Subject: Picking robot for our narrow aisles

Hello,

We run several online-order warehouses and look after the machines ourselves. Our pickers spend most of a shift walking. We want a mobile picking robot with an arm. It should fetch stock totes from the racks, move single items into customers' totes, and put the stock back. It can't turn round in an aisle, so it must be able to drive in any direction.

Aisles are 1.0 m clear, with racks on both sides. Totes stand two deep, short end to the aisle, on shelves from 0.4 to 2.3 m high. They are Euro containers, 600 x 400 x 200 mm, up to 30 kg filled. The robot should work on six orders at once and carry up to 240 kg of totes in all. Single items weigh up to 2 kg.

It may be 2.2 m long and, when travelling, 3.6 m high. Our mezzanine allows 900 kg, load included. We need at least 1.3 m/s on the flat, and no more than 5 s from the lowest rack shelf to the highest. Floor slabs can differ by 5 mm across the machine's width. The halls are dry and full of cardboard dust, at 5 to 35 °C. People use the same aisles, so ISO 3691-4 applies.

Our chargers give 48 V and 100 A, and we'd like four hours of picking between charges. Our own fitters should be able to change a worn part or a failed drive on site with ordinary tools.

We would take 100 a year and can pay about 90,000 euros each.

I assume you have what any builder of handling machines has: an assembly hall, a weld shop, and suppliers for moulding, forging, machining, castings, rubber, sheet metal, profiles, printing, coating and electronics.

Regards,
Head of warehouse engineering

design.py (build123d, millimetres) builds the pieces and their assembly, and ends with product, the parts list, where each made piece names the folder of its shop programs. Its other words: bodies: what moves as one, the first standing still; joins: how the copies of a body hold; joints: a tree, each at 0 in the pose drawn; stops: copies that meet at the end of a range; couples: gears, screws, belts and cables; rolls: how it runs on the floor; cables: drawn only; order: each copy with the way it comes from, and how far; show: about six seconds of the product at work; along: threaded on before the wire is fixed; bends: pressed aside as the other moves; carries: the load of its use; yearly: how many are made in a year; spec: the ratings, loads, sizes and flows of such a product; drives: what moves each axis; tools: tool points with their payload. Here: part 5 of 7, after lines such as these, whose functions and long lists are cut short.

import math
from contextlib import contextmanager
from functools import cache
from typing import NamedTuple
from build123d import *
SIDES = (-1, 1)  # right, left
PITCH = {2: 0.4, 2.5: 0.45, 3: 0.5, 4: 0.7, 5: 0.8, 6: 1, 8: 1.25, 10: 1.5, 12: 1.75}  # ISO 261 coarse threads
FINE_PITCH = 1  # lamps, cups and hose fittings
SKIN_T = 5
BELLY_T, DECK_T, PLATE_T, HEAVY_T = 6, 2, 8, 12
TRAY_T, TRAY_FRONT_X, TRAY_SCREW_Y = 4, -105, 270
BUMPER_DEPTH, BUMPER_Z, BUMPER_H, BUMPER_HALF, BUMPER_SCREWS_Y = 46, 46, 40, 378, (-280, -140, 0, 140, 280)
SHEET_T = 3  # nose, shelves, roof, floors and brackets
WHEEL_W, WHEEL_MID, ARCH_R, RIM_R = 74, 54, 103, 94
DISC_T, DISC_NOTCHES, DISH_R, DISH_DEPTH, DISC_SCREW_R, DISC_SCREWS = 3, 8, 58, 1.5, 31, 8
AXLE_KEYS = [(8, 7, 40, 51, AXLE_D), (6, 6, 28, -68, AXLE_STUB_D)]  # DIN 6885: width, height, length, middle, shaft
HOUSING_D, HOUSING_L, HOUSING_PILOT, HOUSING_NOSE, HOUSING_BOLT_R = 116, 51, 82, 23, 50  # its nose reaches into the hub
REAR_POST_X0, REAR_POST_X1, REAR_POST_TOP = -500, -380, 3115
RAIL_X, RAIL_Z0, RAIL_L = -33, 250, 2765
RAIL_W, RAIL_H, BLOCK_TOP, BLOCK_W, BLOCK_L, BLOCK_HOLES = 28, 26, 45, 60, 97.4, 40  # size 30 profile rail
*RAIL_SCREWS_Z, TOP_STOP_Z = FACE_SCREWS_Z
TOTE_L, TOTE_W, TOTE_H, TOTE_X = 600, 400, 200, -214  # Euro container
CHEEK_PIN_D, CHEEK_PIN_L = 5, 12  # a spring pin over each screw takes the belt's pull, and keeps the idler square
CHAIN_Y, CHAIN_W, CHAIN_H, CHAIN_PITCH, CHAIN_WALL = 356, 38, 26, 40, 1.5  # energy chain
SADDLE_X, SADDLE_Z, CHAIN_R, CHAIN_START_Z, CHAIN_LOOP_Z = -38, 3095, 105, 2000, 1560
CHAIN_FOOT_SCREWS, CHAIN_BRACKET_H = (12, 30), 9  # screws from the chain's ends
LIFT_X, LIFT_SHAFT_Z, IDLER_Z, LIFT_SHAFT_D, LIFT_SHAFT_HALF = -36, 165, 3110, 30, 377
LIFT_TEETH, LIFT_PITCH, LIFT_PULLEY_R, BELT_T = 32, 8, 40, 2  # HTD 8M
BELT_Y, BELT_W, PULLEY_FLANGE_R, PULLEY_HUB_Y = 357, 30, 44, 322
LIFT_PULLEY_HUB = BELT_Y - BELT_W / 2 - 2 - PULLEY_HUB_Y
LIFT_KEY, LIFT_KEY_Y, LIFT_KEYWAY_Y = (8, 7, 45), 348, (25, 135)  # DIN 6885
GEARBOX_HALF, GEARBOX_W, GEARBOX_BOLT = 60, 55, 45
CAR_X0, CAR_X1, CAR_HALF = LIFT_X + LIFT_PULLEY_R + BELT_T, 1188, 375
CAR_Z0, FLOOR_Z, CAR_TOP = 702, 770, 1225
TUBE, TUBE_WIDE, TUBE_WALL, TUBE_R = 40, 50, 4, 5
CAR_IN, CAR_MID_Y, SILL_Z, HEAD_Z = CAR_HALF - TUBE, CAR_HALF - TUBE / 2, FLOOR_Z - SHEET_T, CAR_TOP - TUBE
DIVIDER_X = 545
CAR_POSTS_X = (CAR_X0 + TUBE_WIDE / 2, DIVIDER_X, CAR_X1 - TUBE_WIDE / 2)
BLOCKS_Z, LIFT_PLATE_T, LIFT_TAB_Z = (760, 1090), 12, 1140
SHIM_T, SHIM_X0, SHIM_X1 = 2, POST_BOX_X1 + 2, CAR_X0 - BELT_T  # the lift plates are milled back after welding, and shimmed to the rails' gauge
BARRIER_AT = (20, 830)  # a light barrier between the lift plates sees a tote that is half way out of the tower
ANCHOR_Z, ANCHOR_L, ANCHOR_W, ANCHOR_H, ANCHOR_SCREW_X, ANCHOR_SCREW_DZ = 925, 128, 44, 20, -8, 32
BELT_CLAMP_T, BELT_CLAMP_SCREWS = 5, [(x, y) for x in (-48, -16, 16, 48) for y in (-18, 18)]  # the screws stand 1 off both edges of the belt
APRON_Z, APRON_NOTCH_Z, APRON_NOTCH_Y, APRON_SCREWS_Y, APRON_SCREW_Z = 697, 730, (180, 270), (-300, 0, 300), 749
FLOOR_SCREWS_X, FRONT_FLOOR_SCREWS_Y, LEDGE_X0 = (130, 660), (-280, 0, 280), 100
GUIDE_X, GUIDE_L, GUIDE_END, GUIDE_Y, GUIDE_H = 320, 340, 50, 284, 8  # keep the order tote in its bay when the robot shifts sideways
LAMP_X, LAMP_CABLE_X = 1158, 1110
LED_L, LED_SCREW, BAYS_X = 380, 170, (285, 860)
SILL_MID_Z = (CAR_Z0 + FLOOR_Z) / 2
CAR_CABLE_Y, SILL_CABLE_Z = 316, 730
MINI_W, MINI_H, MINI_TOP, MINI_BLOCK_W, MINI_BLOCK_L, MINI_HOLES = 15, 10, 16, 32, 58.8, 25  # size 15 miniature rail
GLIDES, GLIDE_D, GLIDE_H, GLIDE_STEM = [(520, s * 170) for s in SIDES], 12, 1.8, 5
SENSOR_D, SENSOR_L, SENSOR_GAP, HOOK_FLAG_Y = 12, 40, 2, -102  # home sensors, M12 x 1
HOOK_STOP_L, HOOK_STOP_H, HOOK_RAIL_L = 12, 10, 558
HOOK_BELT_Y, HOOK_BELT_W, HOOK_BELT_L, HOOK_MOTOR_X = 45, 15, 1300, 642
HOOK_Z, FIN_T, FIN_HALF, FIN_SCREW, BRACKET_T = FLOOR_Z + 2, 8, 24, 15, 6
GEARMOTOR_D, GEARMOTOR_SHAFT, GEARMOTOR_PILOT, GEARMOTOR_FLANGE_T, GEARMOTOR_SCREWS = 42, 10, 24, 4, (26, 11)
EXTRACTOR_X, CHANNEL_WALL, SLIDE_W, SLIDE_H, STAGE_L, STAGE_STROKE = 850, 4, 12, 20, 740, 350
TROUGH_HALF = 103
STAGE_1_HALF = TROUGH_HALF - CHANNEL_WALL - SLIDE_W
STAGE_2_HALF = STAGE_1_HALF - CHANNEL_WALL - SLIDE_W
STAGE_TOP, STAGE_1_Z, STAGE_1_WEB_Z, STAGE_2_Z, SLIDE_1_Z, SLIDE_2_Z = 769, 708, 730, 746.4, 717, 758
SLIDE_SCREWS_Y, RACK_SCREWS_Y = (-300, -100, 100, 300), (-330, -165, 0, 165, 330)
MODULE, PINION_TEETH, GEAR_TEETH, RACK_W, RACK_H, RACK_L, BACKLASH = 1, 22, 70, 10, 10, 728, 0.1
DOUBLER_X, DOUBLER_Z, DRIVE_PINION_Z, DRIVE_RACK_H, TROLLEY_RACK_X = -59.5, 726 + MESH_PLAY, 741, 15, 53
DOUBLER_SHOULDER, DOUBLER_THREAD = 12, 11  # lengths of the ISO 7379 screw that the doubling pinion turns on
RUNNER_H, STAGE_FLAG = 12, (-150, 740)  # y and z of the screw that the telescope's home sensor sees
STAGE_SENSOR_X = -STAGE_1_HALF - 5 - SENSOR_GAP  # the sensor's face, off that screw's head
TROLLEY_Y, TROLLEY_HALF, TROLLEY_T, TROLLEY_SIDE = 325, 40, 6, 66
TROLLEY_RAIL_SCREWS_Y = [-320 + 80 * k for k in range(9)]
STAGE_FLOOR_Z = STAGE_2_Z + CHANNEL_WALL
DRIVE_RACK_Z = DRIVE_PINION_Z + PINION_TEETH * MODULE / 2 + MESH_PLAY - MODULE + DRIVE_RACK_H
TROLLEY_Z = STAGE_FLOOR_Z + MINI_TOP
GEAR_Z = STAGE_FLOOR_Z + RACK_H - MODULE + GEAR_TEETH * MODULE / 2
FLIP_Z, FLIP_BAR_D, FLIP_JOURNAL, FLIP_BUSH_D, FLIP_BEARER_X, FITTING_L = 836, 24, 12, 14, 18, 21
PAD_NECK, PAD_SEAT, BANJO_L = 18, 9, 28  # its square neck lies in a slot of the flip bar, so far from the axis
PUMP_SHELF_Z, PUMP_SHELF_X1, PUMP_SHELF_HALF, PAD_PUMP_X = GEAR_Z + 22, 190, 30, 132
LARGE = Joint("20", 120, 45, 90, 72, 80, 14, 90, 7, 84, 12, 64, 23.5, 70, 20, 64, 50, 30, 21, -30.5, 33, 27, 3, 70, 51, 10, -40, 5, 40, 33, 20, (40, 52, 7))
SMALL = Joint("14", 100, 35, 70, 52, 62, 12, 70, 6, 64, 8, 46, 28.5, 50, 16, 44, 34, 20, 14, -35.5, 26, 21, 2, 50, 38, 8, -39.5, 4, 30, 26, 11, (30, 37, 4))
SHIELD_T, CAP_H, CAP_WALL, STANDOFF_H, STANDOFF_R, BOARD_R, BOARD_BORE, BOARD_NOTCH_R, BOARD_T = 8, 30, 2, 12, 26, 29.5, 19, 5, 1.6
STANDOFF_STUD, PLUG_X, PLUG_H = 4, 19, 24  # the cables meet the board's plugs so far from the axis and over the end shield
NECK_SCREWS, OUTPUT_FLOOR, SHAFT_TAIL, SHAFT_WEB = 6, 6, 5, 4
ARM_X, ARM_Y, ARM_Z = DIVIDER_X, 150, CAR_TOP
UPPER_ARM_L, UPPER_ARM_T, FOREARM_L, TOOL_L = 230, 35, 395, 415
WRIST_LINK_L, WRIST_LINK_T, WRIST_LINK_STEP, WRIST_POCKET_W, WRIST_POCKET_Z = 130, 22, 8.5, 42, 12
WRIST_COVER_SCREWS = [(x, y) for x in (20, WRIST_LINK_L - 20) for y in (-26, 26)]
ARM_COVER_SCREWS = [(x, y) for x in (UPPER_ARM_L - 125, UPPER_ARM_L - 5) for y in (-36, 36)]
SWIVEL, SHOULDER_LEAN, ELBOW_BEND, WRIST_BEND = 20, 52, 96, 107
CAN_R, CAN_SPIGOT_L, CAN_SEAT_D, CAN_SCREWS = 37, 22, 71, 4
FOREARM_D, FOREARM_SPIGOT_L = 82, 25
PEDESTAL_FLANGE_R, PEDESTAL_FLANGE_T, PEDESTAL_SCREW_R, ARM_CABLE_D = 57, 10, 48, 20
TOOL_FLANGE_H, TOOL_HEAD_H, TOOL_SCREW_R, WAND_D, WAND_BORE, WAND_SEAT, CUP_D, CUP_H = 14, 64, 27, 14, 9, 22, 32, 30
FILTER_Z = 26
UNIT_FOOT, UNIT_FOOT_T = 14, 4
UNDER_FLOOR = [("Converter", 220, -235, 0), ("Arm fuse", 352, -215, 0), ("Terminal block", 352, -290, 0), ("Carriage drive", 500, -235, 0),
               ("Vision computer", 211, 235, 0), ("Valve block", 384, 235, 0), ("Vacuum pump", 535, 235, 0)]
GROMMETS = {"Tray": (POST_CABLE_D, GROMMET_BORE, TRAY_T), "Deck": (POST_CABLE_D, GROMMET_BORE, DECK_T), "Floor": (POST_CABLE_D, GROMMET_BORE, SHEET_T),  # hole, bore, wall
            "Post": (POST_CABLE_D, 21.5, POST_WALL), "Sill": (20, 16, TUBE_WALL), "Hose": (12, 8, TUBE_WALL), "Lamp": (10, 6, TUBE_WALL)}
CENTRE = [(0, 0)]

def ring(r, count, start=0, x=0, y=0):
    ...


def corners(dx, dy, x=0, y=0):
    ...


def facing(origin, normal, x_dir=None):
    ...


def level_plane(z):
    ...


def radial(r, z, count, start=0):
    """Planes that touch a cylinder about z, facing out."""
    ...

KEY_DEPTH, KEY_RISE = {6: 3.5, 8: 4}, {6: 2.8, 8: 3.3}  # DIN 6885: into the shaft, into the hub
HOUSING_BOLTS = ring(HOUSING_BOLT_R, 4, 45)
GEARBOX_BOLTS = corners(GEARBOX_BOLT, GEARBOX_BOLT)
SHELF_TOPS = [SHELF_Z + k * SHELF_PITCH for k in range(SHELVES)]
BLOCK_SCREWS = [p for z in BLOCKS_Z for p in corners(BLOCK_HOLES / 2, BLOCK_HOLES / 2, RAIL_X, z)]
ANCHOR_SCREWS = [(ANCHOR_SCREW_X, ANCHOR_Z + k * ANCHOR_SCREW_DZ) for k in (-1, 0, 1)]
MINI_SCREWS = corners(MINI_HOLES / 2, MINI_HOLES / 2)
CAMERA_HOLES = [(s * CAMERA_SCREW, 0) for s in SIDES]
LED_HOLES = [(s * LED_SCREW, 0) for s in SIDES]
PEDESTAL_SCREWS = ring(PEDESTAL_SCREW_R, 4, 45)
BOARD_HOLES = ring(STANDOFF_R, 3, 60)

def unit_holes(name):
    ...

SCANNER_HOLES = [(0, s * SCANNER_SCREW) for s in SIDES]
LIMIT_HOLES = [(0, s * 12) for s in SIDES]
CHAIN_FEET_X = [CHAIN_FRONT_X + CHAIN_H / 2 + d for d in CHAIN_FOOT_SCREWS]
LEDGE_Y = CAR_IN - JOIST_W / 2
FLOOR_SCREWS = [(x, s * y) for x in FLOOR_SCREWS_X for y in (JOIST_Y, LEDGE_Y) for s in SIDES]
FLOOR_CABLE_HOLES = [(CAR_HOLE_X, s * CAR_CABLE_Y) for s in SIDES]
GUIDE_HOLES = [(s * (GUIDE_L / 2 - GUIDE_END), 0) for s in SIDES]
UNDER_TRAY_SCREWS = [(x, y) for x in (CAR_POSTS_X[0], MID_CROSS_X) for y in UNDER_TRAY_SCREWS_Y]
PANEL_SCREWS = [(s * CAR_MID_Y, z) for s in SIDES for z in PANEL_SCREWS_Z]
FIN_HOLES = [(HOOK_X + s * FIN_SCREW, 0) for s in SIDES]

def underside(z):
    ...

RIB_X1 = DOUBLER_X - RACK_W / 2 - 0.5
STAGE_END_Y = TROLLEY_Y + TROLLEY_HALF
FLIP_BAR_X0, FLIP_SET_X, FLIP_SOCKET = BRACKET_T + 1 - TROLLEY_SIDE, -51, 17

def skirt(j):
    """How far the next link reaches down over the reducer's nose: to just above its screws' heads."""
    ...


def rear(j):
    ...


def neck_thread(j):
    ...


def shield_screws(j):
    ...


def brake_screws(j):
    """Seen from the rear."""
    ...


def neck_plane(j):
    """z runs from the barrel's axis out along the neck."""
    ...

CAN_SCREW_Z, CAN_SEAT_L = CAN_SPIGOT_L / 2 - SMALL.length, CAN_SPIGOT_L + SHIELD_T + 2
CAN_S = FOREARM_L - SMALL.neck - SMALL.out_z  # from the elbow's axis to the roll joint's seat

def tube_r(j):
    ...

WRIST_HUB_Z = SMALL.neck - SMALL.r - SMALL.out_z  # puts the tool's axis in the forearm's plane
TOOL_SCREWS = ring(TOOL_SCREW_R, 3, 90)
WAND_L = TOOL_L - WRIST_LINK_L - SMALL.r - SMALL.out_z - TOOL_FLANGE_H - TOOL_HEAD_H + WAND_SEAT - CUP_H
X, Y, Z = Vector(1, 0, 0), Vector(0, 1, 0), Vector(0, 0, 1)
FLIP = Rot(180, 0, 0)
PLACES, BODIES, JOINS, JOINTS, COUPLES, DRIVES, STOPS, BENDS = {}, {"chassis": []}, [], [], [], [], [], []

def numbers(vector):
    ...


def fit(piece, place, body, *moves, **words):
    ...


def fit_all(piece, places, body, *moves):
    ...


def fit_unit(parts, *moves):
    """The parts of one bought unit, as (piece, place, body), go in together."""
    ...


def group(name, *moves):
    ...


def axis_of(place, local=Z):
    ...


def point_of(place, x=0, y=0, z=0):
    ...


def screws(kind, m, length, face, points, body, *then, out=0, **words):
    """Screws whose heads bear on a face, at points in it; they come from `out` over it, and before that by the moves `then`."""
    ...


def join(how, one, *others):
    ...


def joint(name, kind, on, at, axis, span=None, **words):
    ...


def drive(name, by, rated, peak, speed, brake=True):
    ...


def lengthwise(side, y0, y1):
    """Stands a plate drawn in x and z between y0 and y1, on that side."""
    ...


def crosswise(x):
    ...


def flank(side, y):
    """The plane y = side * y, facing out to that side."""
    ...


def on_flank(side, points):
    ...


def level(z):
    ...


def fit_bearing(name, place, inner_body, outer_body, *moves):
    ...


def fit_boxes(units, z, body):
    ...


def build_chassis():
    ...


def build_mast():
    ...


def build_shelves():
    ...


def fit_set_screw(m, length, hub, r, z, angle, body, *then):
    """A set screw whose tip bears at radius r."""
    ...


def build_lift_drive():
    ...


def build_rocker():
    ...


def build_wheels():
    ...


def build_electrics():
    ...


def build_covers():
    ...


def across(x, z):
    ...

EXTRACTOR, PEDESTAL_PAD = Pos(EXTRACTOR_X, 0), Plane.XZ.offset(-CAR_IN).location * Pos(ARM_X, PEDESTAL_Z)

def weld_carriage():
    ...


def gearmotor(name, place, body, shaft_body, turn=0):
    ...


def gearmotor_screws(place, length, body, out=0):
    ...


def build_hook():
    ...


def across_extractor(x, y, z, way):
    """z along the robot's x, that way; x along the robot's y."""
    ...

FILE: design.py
def fit_slides(half, z, outer_body, inner_body):
    for k in SIDES:
        place = EXTRACTOR * Pos(k * (half + SLIDE_W), 0, z) * Rot(0, 0, 90 + 90 * k)
        fit_unit([("Slide channel", place, outer_body), ("Slide runner", place, inner_body)], X * k * 20)
        screws("Button", 4, 8, across_extractor(k * (half - CHANNEL_WALL), 0, z, -k), [(y, 0) for y in SLIDE_SCREWS_Y], inner_body)


FLIP_BAR = across_extractor(0, TROLLEY_Y, FLIP_Z, 1)
PAD_PUMP = EXTRACTOR * Pos(PAD_PUMP_X, TROLLEY_Y, PUMP_SHELF_Z + BRACKET_T)

PAD_PLACE, SWIVEL_PLACE = FLIP_BAR * facing((0, 0, 0), (-1, 0, 0), (0, 0, 1)).location, FLIP_BAR * level(FLIP_BEARER_X + BRACKET_T + 0.5)


def build_trolley():
    bar = FLIP_BAR
    with group("trolley", Z * 40):
        plate = fit("Trolley plate", EXTRACTOR * Pos(0, TROLLEY_Y, TROLLEY_Z), "trolley")
        drive_face, flip_face = across_extractor(TROLLEY_SIDE, TROLLEY_Y, GEAR_Z, -1), across_extractor(-TROLLEY_SIDE, TROLLEY_Y, FLIP_Z, 1)
        bearer = fit("Flip bearer", bar * level(FLIP_BEARER_X), "trolley", Z * 20)
        cheek = fit("Trolley cheek", drive_face, "trolley", Z * 20)
        join("weld", plate, bearer, cheek, fit("Flip cheek", flip_face, "trolley", Z * 20))
        join("weld", cheek, fit("Pump shelf", EXTRACTOR * Pos(0, TROLLEY_Y, PUMP_SHELF_Z), "trolley", Z * 20))
    screws("Cap", 3, 10, EXTRACTOR * Pos(0, TROLLEY_Y, TROLLEY_Z + TROLLEY_T), MINI_SCREWS, "trolley")
    join("press", fit("Flip bush", bar * level(FLIP_BEARER_X) * FLIP, "trolley", X * -12), bearer)
    fit("Flip bar", bar, "flip", X * -130)
    flip_motor = fit_unit(gearmotor("Flip", flip_face, "trolley", "flip"), X * -36, Z * 70)
    gearmotor_screws(flip_face, 10, "trolley", 105)
    fit_set_screw(4, 6, bar, GEARMOTOR_SHAFT / 2 - 1, FLIP_SET_X, 0, "flip")
    fit("Hose swivel", SWIVEL_PLACE, "flip", X * 10, Z * 30)
    gear_r = GEAR_TEETH * MODULE / 2
    turn = math.degrees(TROLLEY_Y / gear_r) - 90  # in mesh where the trolley stands
    gear = fit("Trolley gear", drive_face * Rot(0, 0, turn) * level(TROLLEY_SIDE - TROLLEY_RACK_X), "trolley gear", Z * 110)
    motor = fit_unit(gearmotor("Trolley", drive_face, "trolley", "trolley gear", turn), X * 36, Y * 110)
    gearmotor_screws(drive_face, 10, "trolley", 140)
    join("glue", gear, motor[1])
    fit("Pad pump", PAD_PUMP, "trolley", Z * 60)
    screws("Cap", 4, 8, PAD_PUMP * level(UNIT_FOOT_T), unit_holes("Pad pump"), "trolley")
    fit("Suction pad", PAD_PLACE, "flip", Y * -30)
    fit("Banjo bolt", PAD_PLACE * level(-PAD_SEAT) * FLIP, "flip", Y * 35)
    joint("trolley", "slide", "second stage", Vector(EXTRACTOR_X, TROLLEY_Y, TROLLEY_Z), Y, [-2 * TROLLEY_Y, 0])
    joint("trolley gear", "hinge", "trolley", drive_face.position, X)
    joint("flip", "hinge", "trolley", bar.position, X, [-180, 0])
    COUPLES.append({"follows": "trolley gear", "drive": "trolley", "ratio": -math.degrees(1 / gear_r), "between": [gear, "Rack-3"]})
    drive("trolley", motor, 250, 500, 500)
    drive("flip", flip_motor, 4, 10, 180)
    STOPS.extend({"joint": "trolley", "at": at, "between": [plate, f"Stage end-{k}"]} for k, at in ((1, -2 * TROLLEY_Y), (2, 0)))


def build_extractor():
    pinion_r, rack_holes, slide_holes = PINION_TEETH * MODULE / 2, [(0, y) for y in RACK_SCREWS_Y], [(y, 0) for y in SLIDE_SCREWS_Y]

    def fit_rack(place, body):
        name = fit("Rack", place, body, axis_of(place) * 70)
        screws("Countersunk", 4, 10, place * level(-CHANNEL_WALL) * FLIP, rack_holes, body)
        return name

    fixed_rack = fit_rack(EXTRACTOR * Pos(DOUBLER_X, 0, CAR_Z0 + CHANNEL_WALL), "lift")
    with group("stages", Z * 90, Y * 800):
        stage = fit("First stage", EXTRACTOR, "first stage")
        for s in SIDES:
            join("weld", stage, fit("Stage skirt", EXTRACTOR * lengthwise(s, STAGE_L / 2, CAR_HALF), "first stage", Y * s * 20))
        doubler = fit("Doubling pinion", across_extractor(DOUBLER_X, 0, DOUBLER_Z, 1) * Rot(0, 0, 90), "doubling pinion", Z * 60)
        fit("Shoulder screw", across_extractor(RIB_X1 + DOUBLER_SHOULDER, 0, DOUBLER_Z, 1), "first stage", X * 24, Z * 60)
        fit_slides(STAGE_1_HALF, SLIDE_1_Z, "lift", "first stage")
        with group("second stage", Z * 60):
            stage = fit("Second stage", EXTRACTOR, "second stage")
            join("weld", stage, *fit_all("Stage end", [EXTRACTOR * lengthwise(s, STAGE_END_Y, STAGE_L / 2) for s in SIDES], "second stage", Z * 30))
            upper_rack = fit_rack(EXTRACTOR * Pos(DOUBLER_X, 0, STAGE_2_Z) * FLIP, "second stage")
            fit_slides(STAGE_2_HALF, SLIDE_2_Z, "first stage", "second stage")
            fit_rack(EXTRACTOR * Pos(TROLLEY_RACK_X, 0, STAGE_FLOOR_Z), "second stage")
            rail = across(EXTRACTOR_X, STAGE_FLOOR_Z)
            fit_unit([("Trolley rail", rail, "second stage"), ("Trolley block", rail * Pos(TROLLEY_Y, 0), "trolley")], Z * 30)
            screws("Cap", 3, 10, rail * level(MINI_H - 4.5), [(y, 0) for y in TROLLEY_RAIL_SCREWS_Y[:-1]], "second stage")
            screws("Cap", 3, 10, rail * level(MINI_H - 4.5), [(TROLLEY_RAIL_SCREWS_Y[-1], 0)], "second stage", aside={"Trolley block-1": [0, -45, 0]})
        screws("Button", 4, 8, across_extractor(-STAGE_1_HALF, 0, SLIDE_2_Z, -1), slide_holes, "first stage")
        screws("Cap", 5, 6, across_extractor(-STAGE_1_HALF, *STAGE_FLAG, -1), CENTRE, "first stage")
        drive_rack = fit("Drive rack", EXTRACTOR * Pos(STAGE_1_HALF + RACK_W / 2, 0, DRIVE_RACK_Z) * FLIP, "first stage", X * 20)
        screws("Cap", 4, 14, across_extractor(STAGE_1_HALF + RACK_W - 4, 0, SLIDE_2_Z, 1), slide_holes, "first stage")
    for k in SIDES:
        screws("Button", 4, 8, across_extractor(k * TROUGH_HALF, 0, SLIDE_1_Z, k), slide_holes, "lift")
    fit("Home sensor", across_extractor(STAGE_SENSOR_X, *STAGE_FLAG, 1), "lift", X * -12, Z * 60)
    motor_face = across_extractor(TROUGH_HALF, 0, DRIVE_PINION_Z, -1)
    with group("telescope motor", X * 25, Z * 90):
        motor = fit_unit(gearmotor("Telescope", motor_face, "lift", "drive pinion", 90))
        pinion = fit("Drive pinion", motor_face * Rot(0, 0, 90) * level(TROUGH_HALF - STAGE_1_HALF - RACK_W / 2 - 0.5), "drive pinion", X * -20)
    join("glue", pinion, motor[1])
    gearmotor_screws(motor_face, 8, "lift")
    span = [-STAGE_STROKE, STAGE_STROKE]  # the ball slides have their own end stops, which are not drawn
    joint("first stage", "slide", "lift", Vector(EXTRACTOR_X, 0, SLIDE_1_Z), Y, span)
    joint("second stage", "slide", "first stage", Vector(EXTRACTOR_X, 0, SLIDE_2_Z), Y, span)
    joint("drive pinion", "hinge", "lift", motor_face.position, X)
    joint("doubling pinion", "hinge", "first stage", Vector(EXTRACTOR_X + DOUBLER_X, 0, DOUBLER_Z), X)
    COUPLES.append({"follows": "drive pinion", "drive": "first stage", "ratio": -math.degrees(1 / pinion_r), "between": [pinion, drive_rack]})
    COUPLES.append({"follows": "doubling pinion", "drive": "first stage", "ratio": -math.degrees(1 / pinion_r), "between": [doubler, fixed_rack]})
    COUPLES.append({"follows": "second stage", "drive": "doubling pinion", "ratio": -math.radians(pinion_r), "between": [upper_rack, doubler]})
    drive("first stage", motor, 500, 1100, 500)


LIGHT_BARS = [crosswise(CAR_X0 + TUBE_WIDE) * Pos(0, HEAD_Z + TUBE / 2), *(Plane.XZ.offset(-CAR_IN).location * Pos(x, HEAD_Z + TUBE / 2) for x in BAYS_X)]
BAY_CAMERAS = [facing((x, -CAR_IN, HEAD_Z + TUBE / 2), (0, 1, 0), (-1, 0, 0)).location for x in BAYS_X]


def build_carriage():
    for s in SIDES:  # each belt is closed in its anchor before the carriage is hung on
        fit("Lift belt", Plane.XZ.offset(-s * BELT_Y).location * Pos(LIFT_X, (LIFT_SHAFT_Z + IDLER_Z) / 2) * Rot(0, 0, 90), "chassis", in_place="threaded")
        anchor = facing((LIFT_X + LIFT_PULLEY_R, s * BELT_Y, ANCHOR_Z), (1, 0, 0), (0, 0, -s)).location
        fit("Belt anchor", anchor, "lift", Y * -s * 60)
        fit("Belt clamp", anchor * level(BELT_T), "lift", X * 20)
        screws("Cap", 4, 20, anchor * level(BELT_T + BELT_CLAMP_T), BELT_CLAMP_SCREWS, "lift")
    with group("carriage", X * 1400):
        weld_carriage()
        fit("Sill grommet", flank(-1, -CAR_IN - TUBE_WALL) * Pos(DIVIDER_X, SILL_CABLE_Z), "lift", Y * -8)
        fit("Hose grommet", Pos(ARM_X, CAR_MID_Y, CAR_TOP - TUBE_WALL), "lift", Z * 8)
        for s in SIDES:
            fit("Lamp grommet", flank(-s, -CAR_IN - TUBE_WALL) * Pos(LAMP_CABLE_X, s * SILL_MID_Z), "lift", Y * -s * 8)
        build_hook()
        build_extractor()
        with group("under tray", Z * -80):
            fit("Under tray", level(CAR_Z0 - TRAY_T), "lift")
            fit_boxes(UNDER_FLOOR, CAR_Z0, "lift")
        screws("Button", 4, 8, underside(CAR_Z0 - TRAY_T), UNDER_TRAY_SCREWS, "lift")
        fit("Rear floor", level(SILL_Z), "lift", Z * 120, X * 1250)
        screws("Countersunk", 4, 8, level(FLOOR_Z), FLOOR_SCREWS, "lift")
        fit("Front floor", level(SILL_Z), "lift", X * 260)
        screws("Countersunk", 4, 8, level(FLOOR_Z), [(CAR_POSTS_X[2], y) for y in FRONT_FLOOR_SCREWS_Y], "lift")
        fit_all("Floor grommet", [Pos(*p, SILL_Z) for p in FLOOR_CABLE_HOLES], "lift", Z * 8)
        for s in SIDES:
            guide = Pos(GUIDE_X, s * LEDGE_Y, FLOOR_Z) * Rot(0, 0, 90 - 90 * s)
            fit("Tote guide", guide, "lift", Z * 20)
            screws("Countersunk", 4, 16, guide * level(GUIDE_H), GUIDE_HOLES, "lift")
        build_trolley()
        with group("hook blade", Z * 30):
            join("press", fit("Tote hook", level(HOOK_Z), "hook"), *fit_all("Hook glide", [Pos(*p, HOOK_Z) for p in GLIDES], "hook", Z * -10))
        screws("Countersunk", 4, 12, level(HOOK_Z + SHEET_T), FIN_HOLES, "hook")
        for piece, points in (("Front panel", PANEL_SCREWS), ("Apron", [(y, APRON_SCREW_Z) for y in APRON_SCREWS_Y])):
            fit(piece, crosswise(CAR_X1), "lift", X * 20)
            screws("Button", 4, 8, crosswise(CAR_X1 + SHEET_T), points, "lift")
        for piece, places, points, m in (("Light bar", LIGHT_BARS, LED_HOLES, 4), ("Depth camera", BAY_CAMERAS, CAMERA_HOLES, 3)):
            for place in places:
                fit(piece, place, "lift", axis_of(place) * 30)
                screws("Button", m, 8, place * level(4), points, "lift", out=40)
        for s in SIDES:
            fit("Marker lamp", flank(s, CAR_HALF) * Pos(LAMP_X, -s * SILL_MID_Z), "lift", Y * s * 20)
            barrier = flank(-s, LIFT_PLATE_T - CAR_IN) * Pos(*on_flank(-s, [BARRIER_AT])[0])
            fit("Light barrier", barrier, "lift", Y * -s * 15)
            screws("Cap", 4, 20, barrier * level(10), LIMIT_HOLES, "lift")
    for s in SIDES:
        fit("Lift shim", lengthwise(s, CAR_IN - SHIM_T, CAR_IN), "lift", Z * 430)
        screws("Button", 8, 20, flank(-s, LIFT_PLATE_T - CAR_IN), on_flank(-s, BLOCK_SCREWS), "lift")
        screws("Cap", 6, 25, flank(-s, LIFT_PLATE_T - CAR_IN), on_flank(-s, ANCHOR_SCREWS), "lift")


def build_chains():
    for s in SIDES:
        place = Plane.XZ.offset(-s * CHAIN_Y).location
        fit("Energy chain", place, "chassis", in_place="threaded")
        fit("Chain bracket", place, "lift", Z * 45)
        screws("Button", 4, 6, crosswise(REAR_POST_X1 + CHAIN_WALL), [(s * CHAIN_Y, CHAIN_START_Z + d) for d in CHAIN_FOOT_SCREWS], "chassis")
        screws("Button", 4, 6, level(CAR_TOP + CHAIN_WALL), [(x, s * CHAIN_Y) for x in CHAIN_FEET_X], "lift")


# ---------------------------------------------------------------- 7. arm
def on_output(parent, j, turn):
    """Where the next housing lies when its neck stands on this joint's output."""
    return parent * level(j.out_z + j.neck) * Rot(0, 0, turn) * Rot(0, 90, 0) * level(j.r)


BASE = Pos(ARM_X, ARM_Y, ARM_Z) * Rot(0, 0, 90)
SHOULDER = on_output(BASE, LARGE, 90 - SWIVEL)
UPPER_ARM = SHOULDER * level(LARGE.out_z - skirt(LARGE)) * Rot(0, 0, 180 + SHOULDER_LEAN)
UPPER_ARM_TIP = UPPER_ARM * Pos(UPPER_ARM_L, 0, UPPER_ARM_T - skirt(LARGE)) * FLIP
ELBOW = UPPER_ARM_TIP * level(-LARGE.out_z) * Rot(0, 0, ELBOW_BEND)
ROLL = ELBOW * Pos(CAN_S, 0, -LARGE.r) * Rot(0, 90, 0)
WRIST = on_output(ROLL, SMALL, 180)
WRIST_LINK = WRIST * level(SMALL.out_z) * Rot(0, 0, 180 + WRIST_BEND)
WRIST_TIP = WRIST_LINK * Pos(WRIST_LINK_L, 0, WRIST_HUB_Z) * FLIP
HAND = on_output(WRIST_TIP * level(-SMALL.out_z), SMALL, 0)
TOOL = HAND * level(SMALL.out_z)
TOOL_HEAD = TOOL * level(TOOL_FLANGE_H)
FILTER = TOOL_HEAD * radial(18, FILTER_Z, 1, 270)[0].location
CUP = TOOL_HEAD * level(TOOL_HEAD_H - WAND_SEAT + WAND_L)


def fit_module(name, j, housing, place, fixed, turning, output):
    """Builds motor, reducer, brake and end shield into a housing on the body `fixed`; `output` places the reducer's output disc."""
    size, rotor, out = j.name, f"{name} rotor", axis_of(place)
    case = fit(housing, place, fixed)
    stator = fit(f"Stator {size}", place, fixed, out * -j.length)
    with group(f"{name} gear", out * (j.length + 20)):
        reducer = fit_unit([(f"Reducer housing {size}", place, fixed), (f"Reducer output {size}", output, turning), (f"Reducer input {size}", place, rotor)])
        shaft = fit(f"Rotor shaft {size}", place, rotor, out * -10)
        screws("Cap", j.in_m, 8, place * level(j.in_z - SHAFT_WEB) * FLIP, ring(j.in_pcd / 2, j.screws // 2), rotor)
        magnets = fit(f"Rotor {size}", place, rotor, out * -j.length)
    screws("Cap", 3, 12, place * level(j.flange_t), ring(j.flange_pcd / 2, j.screws), fixed)
    back = place * level(rear(j)) * FLIP
    with group(f"{name} brake", out * -50):
        shield = fit(f"End shield {size}", place, fixed)
        inner, _ = fit_bearing(f"Rotor bearing {size}", place * level(-j.length), rotor, fixed, out * 15)
        _, disc = fit_unit([(f"Brake {size}", place, fixed), (f"Brake disc {size}", place, rotor)], out * 15)
        screws("Cap", 2.5, 20 if j is LARGE else 16, back, brake_screws(j), fixed)
    screws("Cap", 2.5, 14, back, shield_screws(j), fixed)
    join("glue", stator, case)
    join("glue", shaft, magnets, disc, fit(f"Motor ring {size}", place, rotor, out * -10))
    join("press", shaft, inner)
    fit_all("Standoff M2.5x12", [back * Pos(*p) for p in BOARD_HOLES], fixed, out * -8)
    joint(rotor, "hinge", fixed, place.position, out)
    COUPLES.append({"follows": rotor, "drive": name, "ratio": -j.ratio, "between": [reducer[2], reducer[1]], "unit": True})
    drive(name, (stator, magnets), *((64, 100, 180) if j is LARGE else (14, 36, 240)))


def close_module(j, place, fixed, turning, tube, cap):
    """Output encoder ring, driver board and cap."""
    back, out = place * level(rear(j)) * FLIP, axis_of(place)
    join("glue", fit(f"Output ring {j.name}", place, turning, out * -10), tube)
    fit("Driver board", back * level(STANDOFF_H), fixed, out * -15)
    if cap:
        fit(cap, back, fixed, out * -35)
    screws("Cap", 2.5, 10 if cap else 6, back * level(STANDOFF_H + BOARD_T + 3 * bool(cap)), BOARD_HOLES, fixed)


def output_screws(j, face, body):
    screws("Cap", 3, 10, face * level(OUTPUT_FLOOR), ring(j.out_pcd / 2, j.screws), body, out=25)


def neck_screws(j, housing, body):
    for spot in radial(j.r, j.neck - j.hub / 2, NECK_SCREWS):
        screws("Countersunk", neck_thread(j), 2 * neck_thread(j) + 2, housing * neck_plane(j).location * spot.location, CENTRE, body, out=60 if j is LARGE else 25)


def whole_module(name, j, housing, place, fixed, turn, hub, cap):
    """A joint whose output carries a hub or the tool flange."""
    output = place * Rot(0, 0, turn)
    face = output * level(j.out_z)
    fit_module(name, j, housing, place, fixed, name, output)
    with group(f"{name} output", axis_of(place) * (j.length + 50)):
        carrier = fit(hub, face, name)
        tube = fit(f"Cable tube {j.name}", face, name, axis_of(place) * (j.length + 70))
    join("glue", tube, carrier)
    output_screws(j, face, name)
    close_module(j, place, fixed, name, tube, cap)


def build_arm():
    pedestal = PEDESTAL_PAD * level(HEAVY_T)
    fit("Pedestal", pedestal, "lift", Y * -20)
    screws("Cap", 6, 20, pedestal * level(PEDESTAL_FLANGE_T), PEDESTAL_SCREWS, "lift", out=150)
    with group("base joint", Y * -40):
        whole_module("swivel", LARGE, "Large housing", BASE, "lift", 90 - SWIVEL, "Output hub 20", "Large cap")
    neck_screws(LARGE, BASE, "lift")
    root = UPPER_ARM * level(skirt(LARGE))
    with group("shoulder joint", Z * 40):
        fit_module("shoulder", LARGE, "Large housing", SHOULDER, "swivel", "shoulder", root * level(-LARGE.out_z))
    neck_screws(LARGE, SHOULDER, "swivel")
    out = axis_of(UPPER_ARM)
    with group("upper arm", out * 140):
        link = fit("Upper arm", UPPER_ARM, "shoulder")
        tubes = [fit("Cable tube 20", face, "shoulder", axis_of(face) * (LARGE.length + 70)) for face in (root, UPPER_ARM_TIP)]
    join("glue", link, *tubes)
    output_screws(LARGE, root, "shoulder")
    close_module(LARGE, SHOULDER, "swivel", "shoulder", tubes[0], "Large cap")
    with group("elbow joint", out * 140):
        fit_module("elbow", LARGE, "Elbow housing", ELBOW, "elbow", "shoulder", UPPER_ARM_TIP * level(-LARGE.out_z))
    output_screws(LARGE, UPPER_ARM_TIP, "shoulder")
    close_module(LARGE, ELBOW, "elbow", "shoulder", tubes[1], "Elbow cap")
    for cover in (UPPER_ARM * FLIP, UPPER_ARM * Pos(UPPER_ARM_L, 0, UPPER_ARM_T) * Rot(0, 0, 180)):
        fit("Upper arm cover", cover, "shoulder", axis_of(cover) * 0.5, axis_of(cover, Y) * 100)
        screws("Cap", 3, 8, cover * level(3), ARM_COVER_SCREWS, "shoulder")
    forearm = ELBOW * neck_plane(LARGE).location
    fit("Forearm tube", forearm, "elbow", axis_of(ROLL) * 40)
    neck_screws(LARGE, ELBOW, "elbow")
    with group("roll joint", axis_of(ROLL) * 70):
        whole_module("forearm", SMALL, "Roll housing", ROLL, "elbow", 180, "Output hub 14", None)
    for spot in radial(FOREARM_D / 2, CAN_SCREW_Z, CAN_SCREWS, 22.5):
        screws("Countersunk", 4, 12, ROLL * spot.location, CENTRE, "elbow")
    with group("wrist joint", axis_of(ROLL) * 30):
        whole_module("wrist", SMALL, "Small housing", WRIST, "forearm", 180 + WRIST_BEND, "Wrist link", "Small cap")
    neck_screws(SMALL, WRIST, "forearm")
    fit("Output hub 14", WRIST_TIP, "wrist", axis_of(WRIST_TIP) * 30)
    screws("Cap", 3, 12, WRIST_TIP * level(OUTPUT_FLOOR), ring(SMALL.out_pcd / 2, SMALL.screws), "wrist", out=40)
    with group("tool joint", axis_of(WRIST_TIP) * 30, axis_of(HAND) * 250):
        whole_module("tool", SMALL, "Small housing", HAND, "wrist", 0, "Tool flange", "Small cap")
    neck_screws(SMALL, HAND, "wrist")
    fit("Wrist cover", WRIST_LINK * level(WRIST_LINK_T), "wrist", axis_of(WRIST_LINK) * 15)
    screws("Cap", 3, 8, WRIST_LINK * level(WRIST_LINK_T + 3), WRIST_COVER_SCREWS, "wrist", out=20)
    down = axis_of(TOOL)
    head = fit("Tool head", TOOL_HEAD, "tool", down * 10)
    screws("Cap", 4, 14, TOOL_HEAD * level(8), TOOL_SCREWS, "tool", out=90)
    join("glue", fit("Wand", TOOL_HEAD * level(TOOL_HEAD_H - WAND_SEAT), "tool", down * 30), head)
    fit("Suction cup", CUP, "tool", down * 12)
    fit("Vacuum filter", FILTER, "tool", axis_of(FILTER) * 12)
    # ranges are the controller's, about the arm stretched upright
    joint("swivel", "hinge", "lift", BASE.position, Z, [-170 + SWIVEL, 170 + SWIVEL])
    joint("shoulder", "hinge", "swivel", SHOULDER.position, axis_of(SHOULDER), [-120 - SHOULDER_LEAN, 120 - SHOULDER_LEAN])
    joint("elbow", "hinge", "shoulder", ELBOW.position, axis_of(ELBOW), [-170 - ELBOW_BEND, 170 - ELBOW_BEND])
    joint("forearm", "hinge", "elbow", ROLL.position, axis_of(ROLL), [-180, 180])
    joint("wrist", "hinge", "forearm", WRIST.position, axis_of(WRIST), [-120 - WRIST_BEND, 120 - WRIST_BEND])
    joint("tool", "hinge", "wrist", HAND.position, axis_of(HAND), [-180, 180])


# ---------------------------------------------------------------- 8. totes
ORDER_SHELF = 4
TOTE_PULL, TOTE_TILT, TOTE_SLOPE, TOTE_HEEL_X = 488, 1.6, 0.5, TOTE_X - TOTE_W / 2 + 20  # the hook tips it on its heel, and draws it over the stops


def load_totes():
    for k, z in enumerate(SHELF_TOPS):
        tote, shelf = fit("Tote", Pos(TOTE_X, 0, z), "order tote" if k == ORDER_SHELF else "chassis", Z * 190, X * -520), f"Shelf-{k + 1}"
        if k == ORDER_SHELF:
            joint("order tote", "turn-slide", "chassis", Vector(TOTE_HEEL_X, 0, z), X.rotate(Axis.Y, -TOTE_SLOPE), {"slide": [0, TOTE_PULL], "turn": [0, TOTE_TILT]},
                  about=numbers(-Y), loose=True, after={"order tote.turn": TOTE_TILT})
        else:
            join("rests", tote, shelf)


for stage in (build_chassis, build_mast, build_lift_drive, build_rocker, build_wheels, build_electrics, build_covers, build_carriage, build_shelves, build_chains, build_arm, load_totes):
    stage()


# ================================================================ what each piece is made of, or bought as
SLATE, WHITE, BLACK, GRAPHITE = "#5c6878 paint", "#e9eef0 paint", "#17181a paint", "#3b3a39 paint"
STEEL, SHAFT_STEEL = "mild steel S235", "steel C45"
SHEET_ALU, BAR_ALU, EXTRUDED_ALU, CAST_ALU = "aluminium 5052-H32", "aluminium 6061-T6", "aluminium 6063-T6", "aluminium A356"
PIECES = {}


def made(material, finish, *names, folder=None):
    for name in names:
        PIECES[name] = {"folder": folder or name.lower().replace(" ", "_"), "material": material, "finish": finish}


def bought(name, what, material, finish, grams, threads=(), **words):
    PIECES[name] = {"bought": what, "material": material, "finish": finish, "grams": grams, **({"threads": list(threads)} if threads else {}), **words}


def threads(m, depth, points=CENTRE, plane=Plane.XY, male=False, pitch=None):
    """Threads that go so deep under a plane."""
    return [{"male": male, "d": m, "pitch": pitch or PITCH[m], "from": numbers(plane.from_local_coords((*p, 0))), "to": numbers(plane.from_local_coords((*p, -depth)))} for p in points]


def set_thread(m, r, z, angle, bore):
    return threads(m, r - bore / 2, plane=radial(r, z, 1, angle)[0])


made(STEEL, SLATE, "Belly plate", "Spar", "Tail wall", "Bulkhead", "Pivot bulkhead", "Gearbox stand", "Front plate", "Tail plate", "Outrigger", "Mast pad",
     "Rear side plate", "Middle side plate", "Front side plate", "Rocker beam", "Rocker end", "Spring seat", "Scanner bracket", "Corner bracket")
made(SHEET_ALU, SLATE, "Deck", "Nose", "Nose back", "Apron", "Under tray")
made(SHEET_ALU, BLACK, "Bay cover", "Light plate")
made(SHEET_ALU, WHITE, "Shelf", "Shelf edge", "Roof", "Wheel disc", "Post face", "Rear floor", "Front floor", "Mast tie", "Button tie", "Side ledge")
made(SHEET_ALU, "aluminium", "Electronics tray")
made(EXTRUDED_ALU, WHITE, "Front post left", "Front post right", "Rear post left", "Rear post right", "Second stage")
made(EXTRUDED_ALU, SLATE, "Extractor trough", "First stage")
made(EXTRUDED_ALU, "aluminium", "Tote stop")
made(BAR_ALU, WHITE, "Idler cheek", "Chain saddle", "Stage end", "Pedestal", "Roll housing", "Wrist link")
made(BAR_ALU, SLATE, "Sill left", "Sill right", "Front sill", "Floor beam", "Middle beam", "Front beam", "Hook bed", "Floor joist", "Floor ledge", "Corner post", "Carriage post", "Panel post", "Pedestal post",
     "Top rail left", "Top rail right", "Top rail rear", "Top rail front", "Lift plate left", "Lift plate right", "Pedestal pad", "Hook motor plate", "Hook idler plate", "Stage skirt")
made(BAR_ALU, GRAPHITE, "Upper arm", "Forearm tube")
made(BAR_ALU, "black anodised aluminium", "Trolley plate", "Trolley cheek", "Pump shelf", "Flip cheek", "Flip bearer", "Tool flange", "Tool head")
made(BAR_ALU, "aluminium", "Lift idler", "Bearing housing", "Bearing sleeve", "Belt anchor", "Top stop", "Hook belt jaw", "Hook belt cap", "Flip bar", "Wand",
     *(f"{piece} {j.name}" for j in (LARGE, SMALL) for piece in ("End shield", "Output hub", "Cable tube")))
made(SHAFT_STEEL, "blackened steel", "Lift shaft", "Idler axle", "Wheel axle", "Pivot pin", "Rotor shaft 20", "Rotor shaft 14")
made(STEEL, "zinc steel", "Idler collar", "Wheel spacer", "Wheel washer", "Hook plate", "Hook fin", "Pin keeper", "Belt clamp", "Lift shim", "Post shoe left", "Post shoe right")
made(STEEL, WHITE, "Tote hook")
made(CAST_ALU, WHITE, "Large housing", "Small housing")
made(CAST_ALU, GRAPHITE, "Elbow housing", folder="large_housing")
made("PA12", WHITE, "Large cap", "Small cap", "Wrist cover")
made("PA12", GRAPHITE, "Upper arm cover")
made("PA12", GRAPHITE, "Elbow cap", folder="large_cap")
made("acetal (POM)", "#e9eef0 plastic", "Nose lip", "Tote guide")
made("ABS", "#5c6878 plastic", "Deck fairing")
made("acetal (POM)", "#17181a plastic", "Hook stop")
made("acrylic", "#e9eef0 plastic", "Number plate")
made("acrylic", "#a9c4e6 plastic", "Front panel")
made("PVC", "#d9b21f plastic", "Rub strip")
made("FR4", "green", "Driver board", "Stop board")

STANDARDS = {"Cap": "ISO4762", "Button": "ISO7380", "Countersunk": "ISO10642", "Set": "ISO4026"}
for name in PLACES:
    kind, _, size = name.partition(" screw ")
    if kind in STANDARDS:
        PIECES[name] = {"bought": f"{STANDARDS[kind]} {size}"}
for name in ("Button screw M6x12", "Button screw M4x12"):
    PIECES[name]["finish"] = "zinc steel"
PIECES.update({"Nut M12": {"bought": "ISO4032 M12"}, "Washer M12": {"bought": "ISO7089 M12"}, "Nut M5": {"bought": "ISO4032 M5"}})
bought("Shoulder screw", "shoulder screw ISO 7379, 8 x 12, M6", "alloy steel", "blackened steel", 12, threads(6, DOUBLER_THREAD, plane=level_plane(-DOUBLER_SHOULDER), male=True))
bought("Spring pin", f"slotted spring pin ISO 8752 {CHEEK_PIN_D} x {CHEEK_PIN_L}, heavy duty", "spring steel", "blackened steel", 1.1)
for w, h, length, *_ in (LIFT_KEY, *AXLE_KEYS):
    bought(f"Key {w}x{h}x{length}", f"parallel key DIN 6885 A {w} x {h} x {length}", "steel C45", "steel", round(w * h * length * 0.0075))
for m, height in ((3, 10), (2.5, STANDOFF_H)):
    bought(f"Standoff M{m}x{height}", f"hexagon standoff M{m} x {height}, male and female", "brass", "nickel", 2, threads(m, STANDOFF_STUD, male=True) + threads(m, 7, plane=level_plane(height)))
bought("Shelf spacer", "aluminium spacer 16 x 6.6 x 25", "aluminium", "aluminium", 11)
bought("Roof spacer", "aluminium spacer 16 x 5.5 x 5", "aluminium", "aluminium", 2)
bought("Pivot bush", "flanged bronze bush 20 x 25 x 16", "phosphor bronze", "bronze", 32)
bought("Flip bush", "flanged composite bush 12 x 14 x 7", "steel with PTFE lining", "steel", 3)
for name, (hole, bore, t) in GROMMETS.items():
    bought(f"{name} grommet", f"cable grommet, hole {hole}, bore {bore}, for {t} mm sheet", "rubber", "black rubber", 2)
bought("Buffer", "rubber buffer 40 x 24, M8 stud", "rubber", "black rubber", 50, threads(8, 10, male=True))
bought("Top buffer", "rubber buffer 20 x 15, M6 stud", "rubber", "black rubber", 12, threads(6, 10, male=True))
bought("Rocker spring", "elastomer spring 40 x 31, 700 N/mm, M8 stud", "polyurethane rubber", "#b8452a plastic", 55, threads(8, PLATE_T, male=True))
bought("Hook glide", "push-in glide 12 x 1.8, for a hole of 5", "PA6", "#e9eef0 plastic", 0.3)
for name, what, grams in (("Wheel bearing", "6306-2RS, 30 x 72 x 19", 350), ("Idler bearing", "6005-2RS C3, 25 x 47 x 12", 80), ("Rotor bearing 20", "6808-2Z, 40 x 52 x 7", 33), ("Rotor bearing 14", "6706-2Z, 30 x 37 x 4", 8)):
    for race, share in (("inner", 0.35), ("outer", 0.65)):
        bought(f"{name} {race} ring", f"deep groove ball bearing {what}", "bearing steel", "bright steel", round(grams * share, 1))

for hand in ("left", "right"):
    what = f"mecanum wheel 200 mm, {hand} hand, 350 kg, bore 30 with keyway"
    bought(f"Mecanum hub {hand}", what, "steel", "zinc steel", 6200, threads(4, 8, ring(DISC_SCREW_R, DISC_SCREWS), level_plane(WHEEL_MID + WHEEL_W / 2)))
    bought(f"Mecanum roller {hand}", what, "polyurethane on ball bearings", "#232323 plastic", 180)
what = "servo gearmotor 48 V 750 W, planetary gearbox 20 to 1, safety-rated encoder and 24 V spring brake"
bought("Wheel gearmotor", what, "steel and aluminium", BLACK, 5600, threads(8, 12, HOUSING_BOLTS, level_plane(-HOUSING_L)))
bought("Wheel gearmotor output", what, "alloy steel", "steel", 200)
what = "servo gearmotor 48 V 1500 W, right-angle gearbox 20 to 1 with hollow shaft 30, multi-turn encoder and 24 V spring brake 10 N m"
bought("Lift gearmotor", what, "steel and aluminium", BLACK, 13200, threads(8, 14, GEARBOX_BOLTS, underside(-GEARBOX_W)))
bought("Lift gearmotor output", what, "alloy steel", "steel", 800, set_thread(6, 26, GEARBOX_W + 8, 0, LIFT_SHAFT_D + 2 * KEY_RISE[8]))
bought("Flange unit", "flange bearing unit UCFL206", "cast iron", "#2f5d8a paint", 680)
bought("Flange unit ring", "flange bearing unit UCFL206", "bearing steel", "bright steel", 250, set_thread(6, 22.3, 35.5, 90, LIFT_SHAFT_D))
bought("Lift pulley", "timing pulley HTD 8M, 32 teeth, 30 wide, bore 30 with keyway", "steel", "blackened steel", 1400, set_thread(6, 28, LIFT_PULLEY_HUB / 2, 90, LIFT_SHAFT_D))
bought("Lift belt", "timing belt HTD 8M, 30 wide, steel cords, open-ended", "rubber", "black rubber", 1250, flexible=True)
what = f"profile rail 30 with two carriages, {RAIL_L} long, tapped from below, 38.7 kN"
bought("Lift rail", what, "bearing steel", "blackened steel", 12350, threads(8, 17, [(z - RAIL_Z0, 0) for z in RAIL_SCREWS_Z], underside(0)))
bought("Lift block", what, "bearing steel", "ground steel", 900, threads(8, 12, corners(BLOCK_HOLES / 2, BLOCK_HOLES / 2), level_plane(BLOCK_TOP)))
bought("Energy chain", "energy chain 26 x 38, bends both ways, with dividers and end bracket", "PA6", "#17181a plastic", 1500, flexible=True)

what = "flanged guide roller 24 x 39 on ball bearings, with M6 stud"
bought("Chain roller", what, "acetal (POM)", "#17181a plastic", 28)
bought("Chain roller stud", what, "steel", "zinc steel", 27, threads(6, PLATE_T - 1, male=True))
bought("Chain bracket", "end bracket for energy chain 26 x 38, with cable bush", "PA6", "#17181a plastic", 15)
bought("Tote", "Euro container 600 x 400 x 200", "PP", "#a9a59e plastic", 2000, prop=True)

for name, length in (("Hook", HOOK_RAIL_L), ("Trolley", RACK_L)):
    what = f"profile rail and carriage miniature 15, long, {round(length)} long, 6.37 kN"
    bought(f"{name} rail", what, "bearing steel", "ground steel", round(1.06 * length))
    bought(f"{name} block", what, "bearing steel", "ground steel", 92, threads(3, 4.5, MINI_SCREWS, level_plane(MINI_TOP)))
for name, watts, ratio, grams in (("Hook", 200, 10, 950), ("Telescope", 300, 10, 950), ("Trolley", 200, 25, 950), ("Flip", 50, 50, 620)):
    what = f"servo gearmotor 42 mm, 48 V {watts} W at 4500 rpm, planetary gearbox {ratio} to 1, multi-turn absolute encoder and brake" + ", with built-in CAN drive and STO" * (name in ("Trolley", "Flip"))
    bought(f"{name} gearmotor", what, "steel and aluminium", BLACK, grams)
    bought(f"{name} gearmotor shaft", what, "alloy steel", "steel", 20)
bought("Hook pulley", "timing pulley HTD 5M, 20 teeth, 15 wide, D bore 10", "aluminium", "aluminium", 45, set_thread(4, 11.5, 4, 0, GEARMOTOR_SHAFT - 2))
bought("Hook idler", "toothed idler HTD 5M, 20 teeth, on ball bearings", "aluminium", "aluminium", 45)
bought("Hook idler sleeve", "toothed idler HTD 5M, 20 teeth, on ball bearings", "steel", "steel", 10)
bought("Hook belt", f"endless timing belt HTD 5M, {HOOK_BELT_L} long, 15 wide, steel cords", "rubber", "black rubber", 85, flexible=True)
SLIDE_THREADS = [(y, 0) for y in SLIDE_SCREWS_Y]
bought("Slide channel", "two-way ball slide 20 x 12, 740 long, 60 kg, with end stops", "steel", "zinc steel", 620, threads(4, 4, SLIDE_THREADS, Plane.YZ.offset(4)))
bought("Slide runner", "two-way ball slide 20 x 12, 740 long, 60 kg, with end stops", "steel", "zinc steel", 420, threads(4, 7, SLIDE_THREADS, Plane.YZ.offset(SLIDE_W)))
bought("Rack", "gear rack module 1, 10 x 10, 728 long, teeth hardened, tapped", "steel C45", "blackened steel", 500, threads(4, 6.8, [(0, y) for y in RACK_SCREWS_Y], underside(0)))
bought("Drive rack", "gear rack module 1, 10 x 15, 728 long, teeth hardened, counterbored", "steel C45", "blackened steel", 780)
bought("Drive pinion", "spur gear module 1, 22 teeth, hardened, D bore 10", "steel C45", "blackened steel", 24)
bought("Doubling pinion", "spur gear module 1, 22 teeth, hardened, with flanged bronze bush 8", "steel C45", "blackened steel", 26)
bought("Trolley gear", "spur gear module 1, 70 teeth, hardened, D bore 10", "steel C45", "blackened steel", 290)
bought("Suction pad", "oval bellows suction pad 170 x 40 on an aluminium back, square neck 18 with M10 x 1", "rubber", "black rubber", 270, threads(10, 13, plane=underside(PAD_SEAT), pitch=FINE_PITCH))
bought("Banjo bolt", "banjo bolt M10 x 1 x 28", "steel", "zinc steel", 18, threads(10, BANJO_L - 2 * PAD_SEAT + 4, plane=level_plane(4 - 2 * PAD_SEAT), male=True, pitch=FINE_PITCH))
bought("Hose swivel", "rotary push-in fitting M6, hose 6", "brass", "nickel", 10, threads(6, 6, male=True))
bought("Suction cup", "bellows suction cup 32, M10 x 1 stem", "silicone", "#35b57a plastic", 8, threads(10, 7, male=True, pitch=FINE_PITCH))
bought("Vacuum filter", "vacuum filter, M10 x 1, hose 6", "PC", "#1f4fd0 plastic", 25, threads(10, 8, male=True, pitch=FINE_PITCH))

for j, reducer, motor, brake, grams in ((LARGE, "64 N m average, 113 N m peak, bore 21", "70 x 10, bore 40, 0.75 N m", "1.2 N m, 24 V, bore 40", (500, 240, 150, 195, 72, 210, 20)),
                                        (SMALL, "14 N m average, 36 N m peak, bore 14", "50 x 8, bore 30, 0.25 N m", "0.3 N m, 24 V, bore 30", (270, 100, 80, 85, 30, 65, 8))):
    what = f"strain wave reducer, hollow unit {j.name}, {j.ratio} to 1, {reducer}"
    bought(f"Reducer housing {j.name}", what, "alloy steel", "grey steel", grams[0])
    bought(f"Reducer output {j.name}", what, "bearing steel", "bright steel", grams[1], threads(3, 4.5, ring(j.out_pcd / 2, j.screws), level_plane(j.out_z)))
    bought(f"Reducer input {j.name}", what, "alloy steel", "bright steel", grams[2], threads(j.in_m, 4.5, ring(j.in_pcd / 2, j.screws // 2), underside(j.in_z)))
    what = f"frameless servo motor kit 48 V, {motor}, with Hall sensors and thermistor"
    bought(f"Stator {j.name}", what, "laminated silicon steel and copper", "copper", grams[3])
    bought(f"Rotor {j.name}", what, "steel ring with neodymium magnets", "nickel", grams[4])
    what = f"hollow spring-applied brake {brake}"
    bought(f"Brake {j.name}", what, "steel", "zinc steel", grams[5], threads(2.5, 6, brake_screws(j), underside(j.bearing[2] - j.length)))
    bought(f"Brake disc {j.name}", what, "steel with friction linings", "grey steel", grams[6])
    bought(f"Motor ring {j.name}", f"two-pole encoder ring 44, with a collar for shaft {j.bearing[0]}", "neodymium on a steel hub", "#2a2a2c plastic", 16)
    bought(f"Output ring {j.name}", f"nonius encoder disc 33, 32 and 31 pole pairs, bore {2 * tube_r(j):g}", "ferrite on a steel hub", "#2a2a2c plastic", 12)

for name, what, grams in (("Battery", "lithium iron phosphate battery 48 V 80 Ah with BMS protection, thermistors and key input", 45000), ("Wheel drive", "two-axis servo drive 48 V, 2 x 50 A peak, STO, safely limited speed over the bus, brake outputs", 700),
                          ("Lift drive", "servo drive 48 V, 100 A peak, STO, brake output", 900), ("Converter", "DC converter 48 V to 24 V, 480 W", 800), ("Contactor", "DC contactor 200 A with precharge and mirror contact, 24 V coil", 430),
                          ("Main fuse", "fuse 150 A 80 V in holder", 150), ("Charge fuse", "fuse 125 A 80 V in holder", 150), ("Converter fuse", "fuse 15 A 80 V in holder", 40),
                          ("Arm fuse", "fuses 15 A, 7.5 A and 2 A 80 V in a three-way holder", 70),
                          ("Carriage fuses", "fuses 30 A and 15 A 80 V in a two-way holder", 60), ("Terminal block", "four-pole terminal block 41 A", 50),
                          ("Braking resistor", "braking resistor 2.2 ohm 300 W with thermal switch", 600),
                          ("Navigation computer", "fanless computer 24 V 45 W with inertial sensor and radio", 1800), ("Safety controller", "safety controller 24 V, performance level d", 450),
                          ("Vision computer", "fanless vision computer 24 V 60 W", 1600), ("Carriage drive", "two-axis servo drive 48 V, 2 x 15 A peak, 24 V logic supply, STO, safe inputs, brake outputs", 800),
                          ("Vacuum pump", "diaphragm vacuum pump 24 V 60 W, 30 l/min, 0.8 bar below ambient", 1300), ("Valve block", "vacuum valve 24 V with blow-off, non-return valve, filter and pressure sensor", 300),
                          ("Pad pump", "diaphragm vacuum pump 24 V 20 W, 12 l/min, 0.8 bar below ambient, with vacuum-holding valve, blow-off and pressure switch", 420)):
    bought(name, what, "aluminium case", "#2b2d31 paint", grams)
what = "safety laser scanner 24 V, 275 degrees"
bought("Scanner", what, "aluminium", WHITE, 520, threads(5, 10, SCANNER_HOLES, underside(0)))
bought("Scanner window", what, "PC", "#101012 plastic", 150)
bought("Status light", "LED status light 24 V 3 W", "PC", "#35e065 plastic", 85)
bought("Marker lamp", "LED marker lamp 24 V 0.5 W, M12 x 1", "PC", "#e0281e plastic", 12, threads(12, 14, male=True, pitch=FINE_PITCH))
bought("Light bar", "LED light bar 24 V 8 W", "aluminium and PC", "#fff6e6 plastic", 140)
bought("Depth camera", "stereo depth camera, USB 3", "aluminium", BLACK, 110)
bought("Antenna", "dual-band antenna, M12 x 1 stud", "ABS", "#17181a plastic", 40, threads(12, 10, male=True, pitch=FINE_PITCH))
bought("Limit switch", "inductive limit switch 24 V, factor 1, range 5 on steel and aluminium, sensing face at the side", "PBT", "#d9b21f plastic", 25)
bought("Home sensor", "inductive sensor M12 x 1, 24 V, range 4", "brass", "nickel", 25, threads(SENSOR_D, SENSOR_L, male=True, pitch=FINE_PITCH))
bought("Light barrier", "through-beam light barrier 24 V, one of a pair", "PBT", "#17181a plastic", 20)
bought("Stop button", "emergency stop button 22 mm, 40 mm head, twist release, 2 NC", "PA6", "#d0211c plastic", 35, threads(22, 14, male=True, pitch=FINE_PITCH))
bought("Key switch", "key switch 22 mm, two positions", "zinc", "chrome", 60, threads(22, 14, male=True, pitch=FINE_PITCH))
for name, contacts in (("Stop button", "2 NC"), ("Key switch", "2 NO")):
    bought(f"{name} contacts", f"contact block {contacts} with ring nut, 22 mm", "PA6", "#17181a plastic", 30, threads(22, 6, plane=level_plane(-SKIN_T), pitch=FINE_PITCH))
bought("Safety edge", "pressure-sensitive safety edge 756 long, 8k2", "rubber", "black rubber", 1100,
       [t for s in SIDES for t in threads(12, 16, plane=facing((s * BUMPER_HALF, 0, BUMPER_DEPTH / 2), (s, 0, 0)), pitch=FINE_PITCH)])
bought("Charge port", "charging socket 60 V 100 A, two poles and pilot contact", "PA6", "#17181a plastic", 180)
bought("Charge contact", "charging socket 60 V 100 A, two poles and pilot contact", "copper", "copper", 25)
bought("Pilot contact", "charging socket 60 V 100 A, two poles and pilot contact", "copper", "copper", 1.1)


def copies(name, piece):
    return [place * piece for place in PLACES[name]]


# ================================================================ cables and hoses
# They are tied down every 300 and beside each plug; the ties are left out
CABLES = []
POWER, MOTOR, SIGNAL, HOSE = "#b3261e plastic", "#e07b1a plastic", "black rubber", "#1f5fd8 plastic"


def through_points(d, finish, points):
    CABLES.append({"d": d, "finish": finish, "through": [[body, numbers(at), numbers(way.normalized())] for body, at, way in points]})


def on(body, *points, frame=Location()):
    return [(body, point_of(frame, *p)) for p in points]


def straight_run(d, spots):
    """Straight legs between the spots, with bends of three diameters."""
    ways = [(b - a).normalized() for (_, a), (_, b) in zip(spots, spots[1:])]
    points = [(*spots[0], ways[0])]
    for (body, at), before, after in zip(spots[1:], ways, ways[1:]):
        back = 3.02 * d * math.tan(math.radians(before.get_angle(after)) / 2)
        points += [(body, at - before * back, before), (body, at + after * back, after)] if back > 0.1 else [(body, at, before)]
    return [*points, (*spots[-1], ways[-1])]


def hanging_run(spots):
    """A smooth curve through the spots between the first and the last, which only aim it."""
    return [(body, at, (after - at).normalized() + (at - before).normalized()) for (_, before), (body, at), (_, after) in zip(spots, spots[1:], spots[2:])]


def wire(d, finish, body, *points):
    through_points(d, finish, straight_run(d, on(body, *points)))


# 48 V in the base
wire(9, POWER, "chassis", (385, -125, 150), (258, -125, 150), (258, -125, 72))
wire(9, POWER, "chassis", (258, -148, 72), (258, -148, 135), (187, -148, 135), (187, -148, 104))
wire(9, POWER, "chassis", (165, -120, 104), (165, -120, 135), (100, -120, 135), (100, -120, 104))
wire(9, POWER, "chassis", (110, -100, 70), (110, 115, 70))
wire(9, SIGNAL, "chassis", (385, 115, 150), (345, 115, 150), (290, 155, 150), (250, 155, 150), (250, 155, 82))
wire(5, POWER, "chassis", (110, 215, 82), (110, 215, 105), (110, 262, 105), (110, 262, 64))
wire(9, POWER, "chassis", (250, 195, 82), (250, 195, 120), (350, 195, 120), (350, 266, 120), (900, 266, 120), (900, 20, 120), (960, 20, 120), (960, 20, 76))
wire(9, POWER, "chassis", (72, -152, 70), (-80, -152, 70), (-80, -152, 262), (-145, -152, 262))
wire(9, SIGNAL, "chassis", (865, -20, 120), (960, -20, 120), (960, -20, 76))
wire(9, SIGNAL, "chassis", (385, -190, 135), (-95, -190, 135), (-95, -190, 262), (-145, -190, 262))
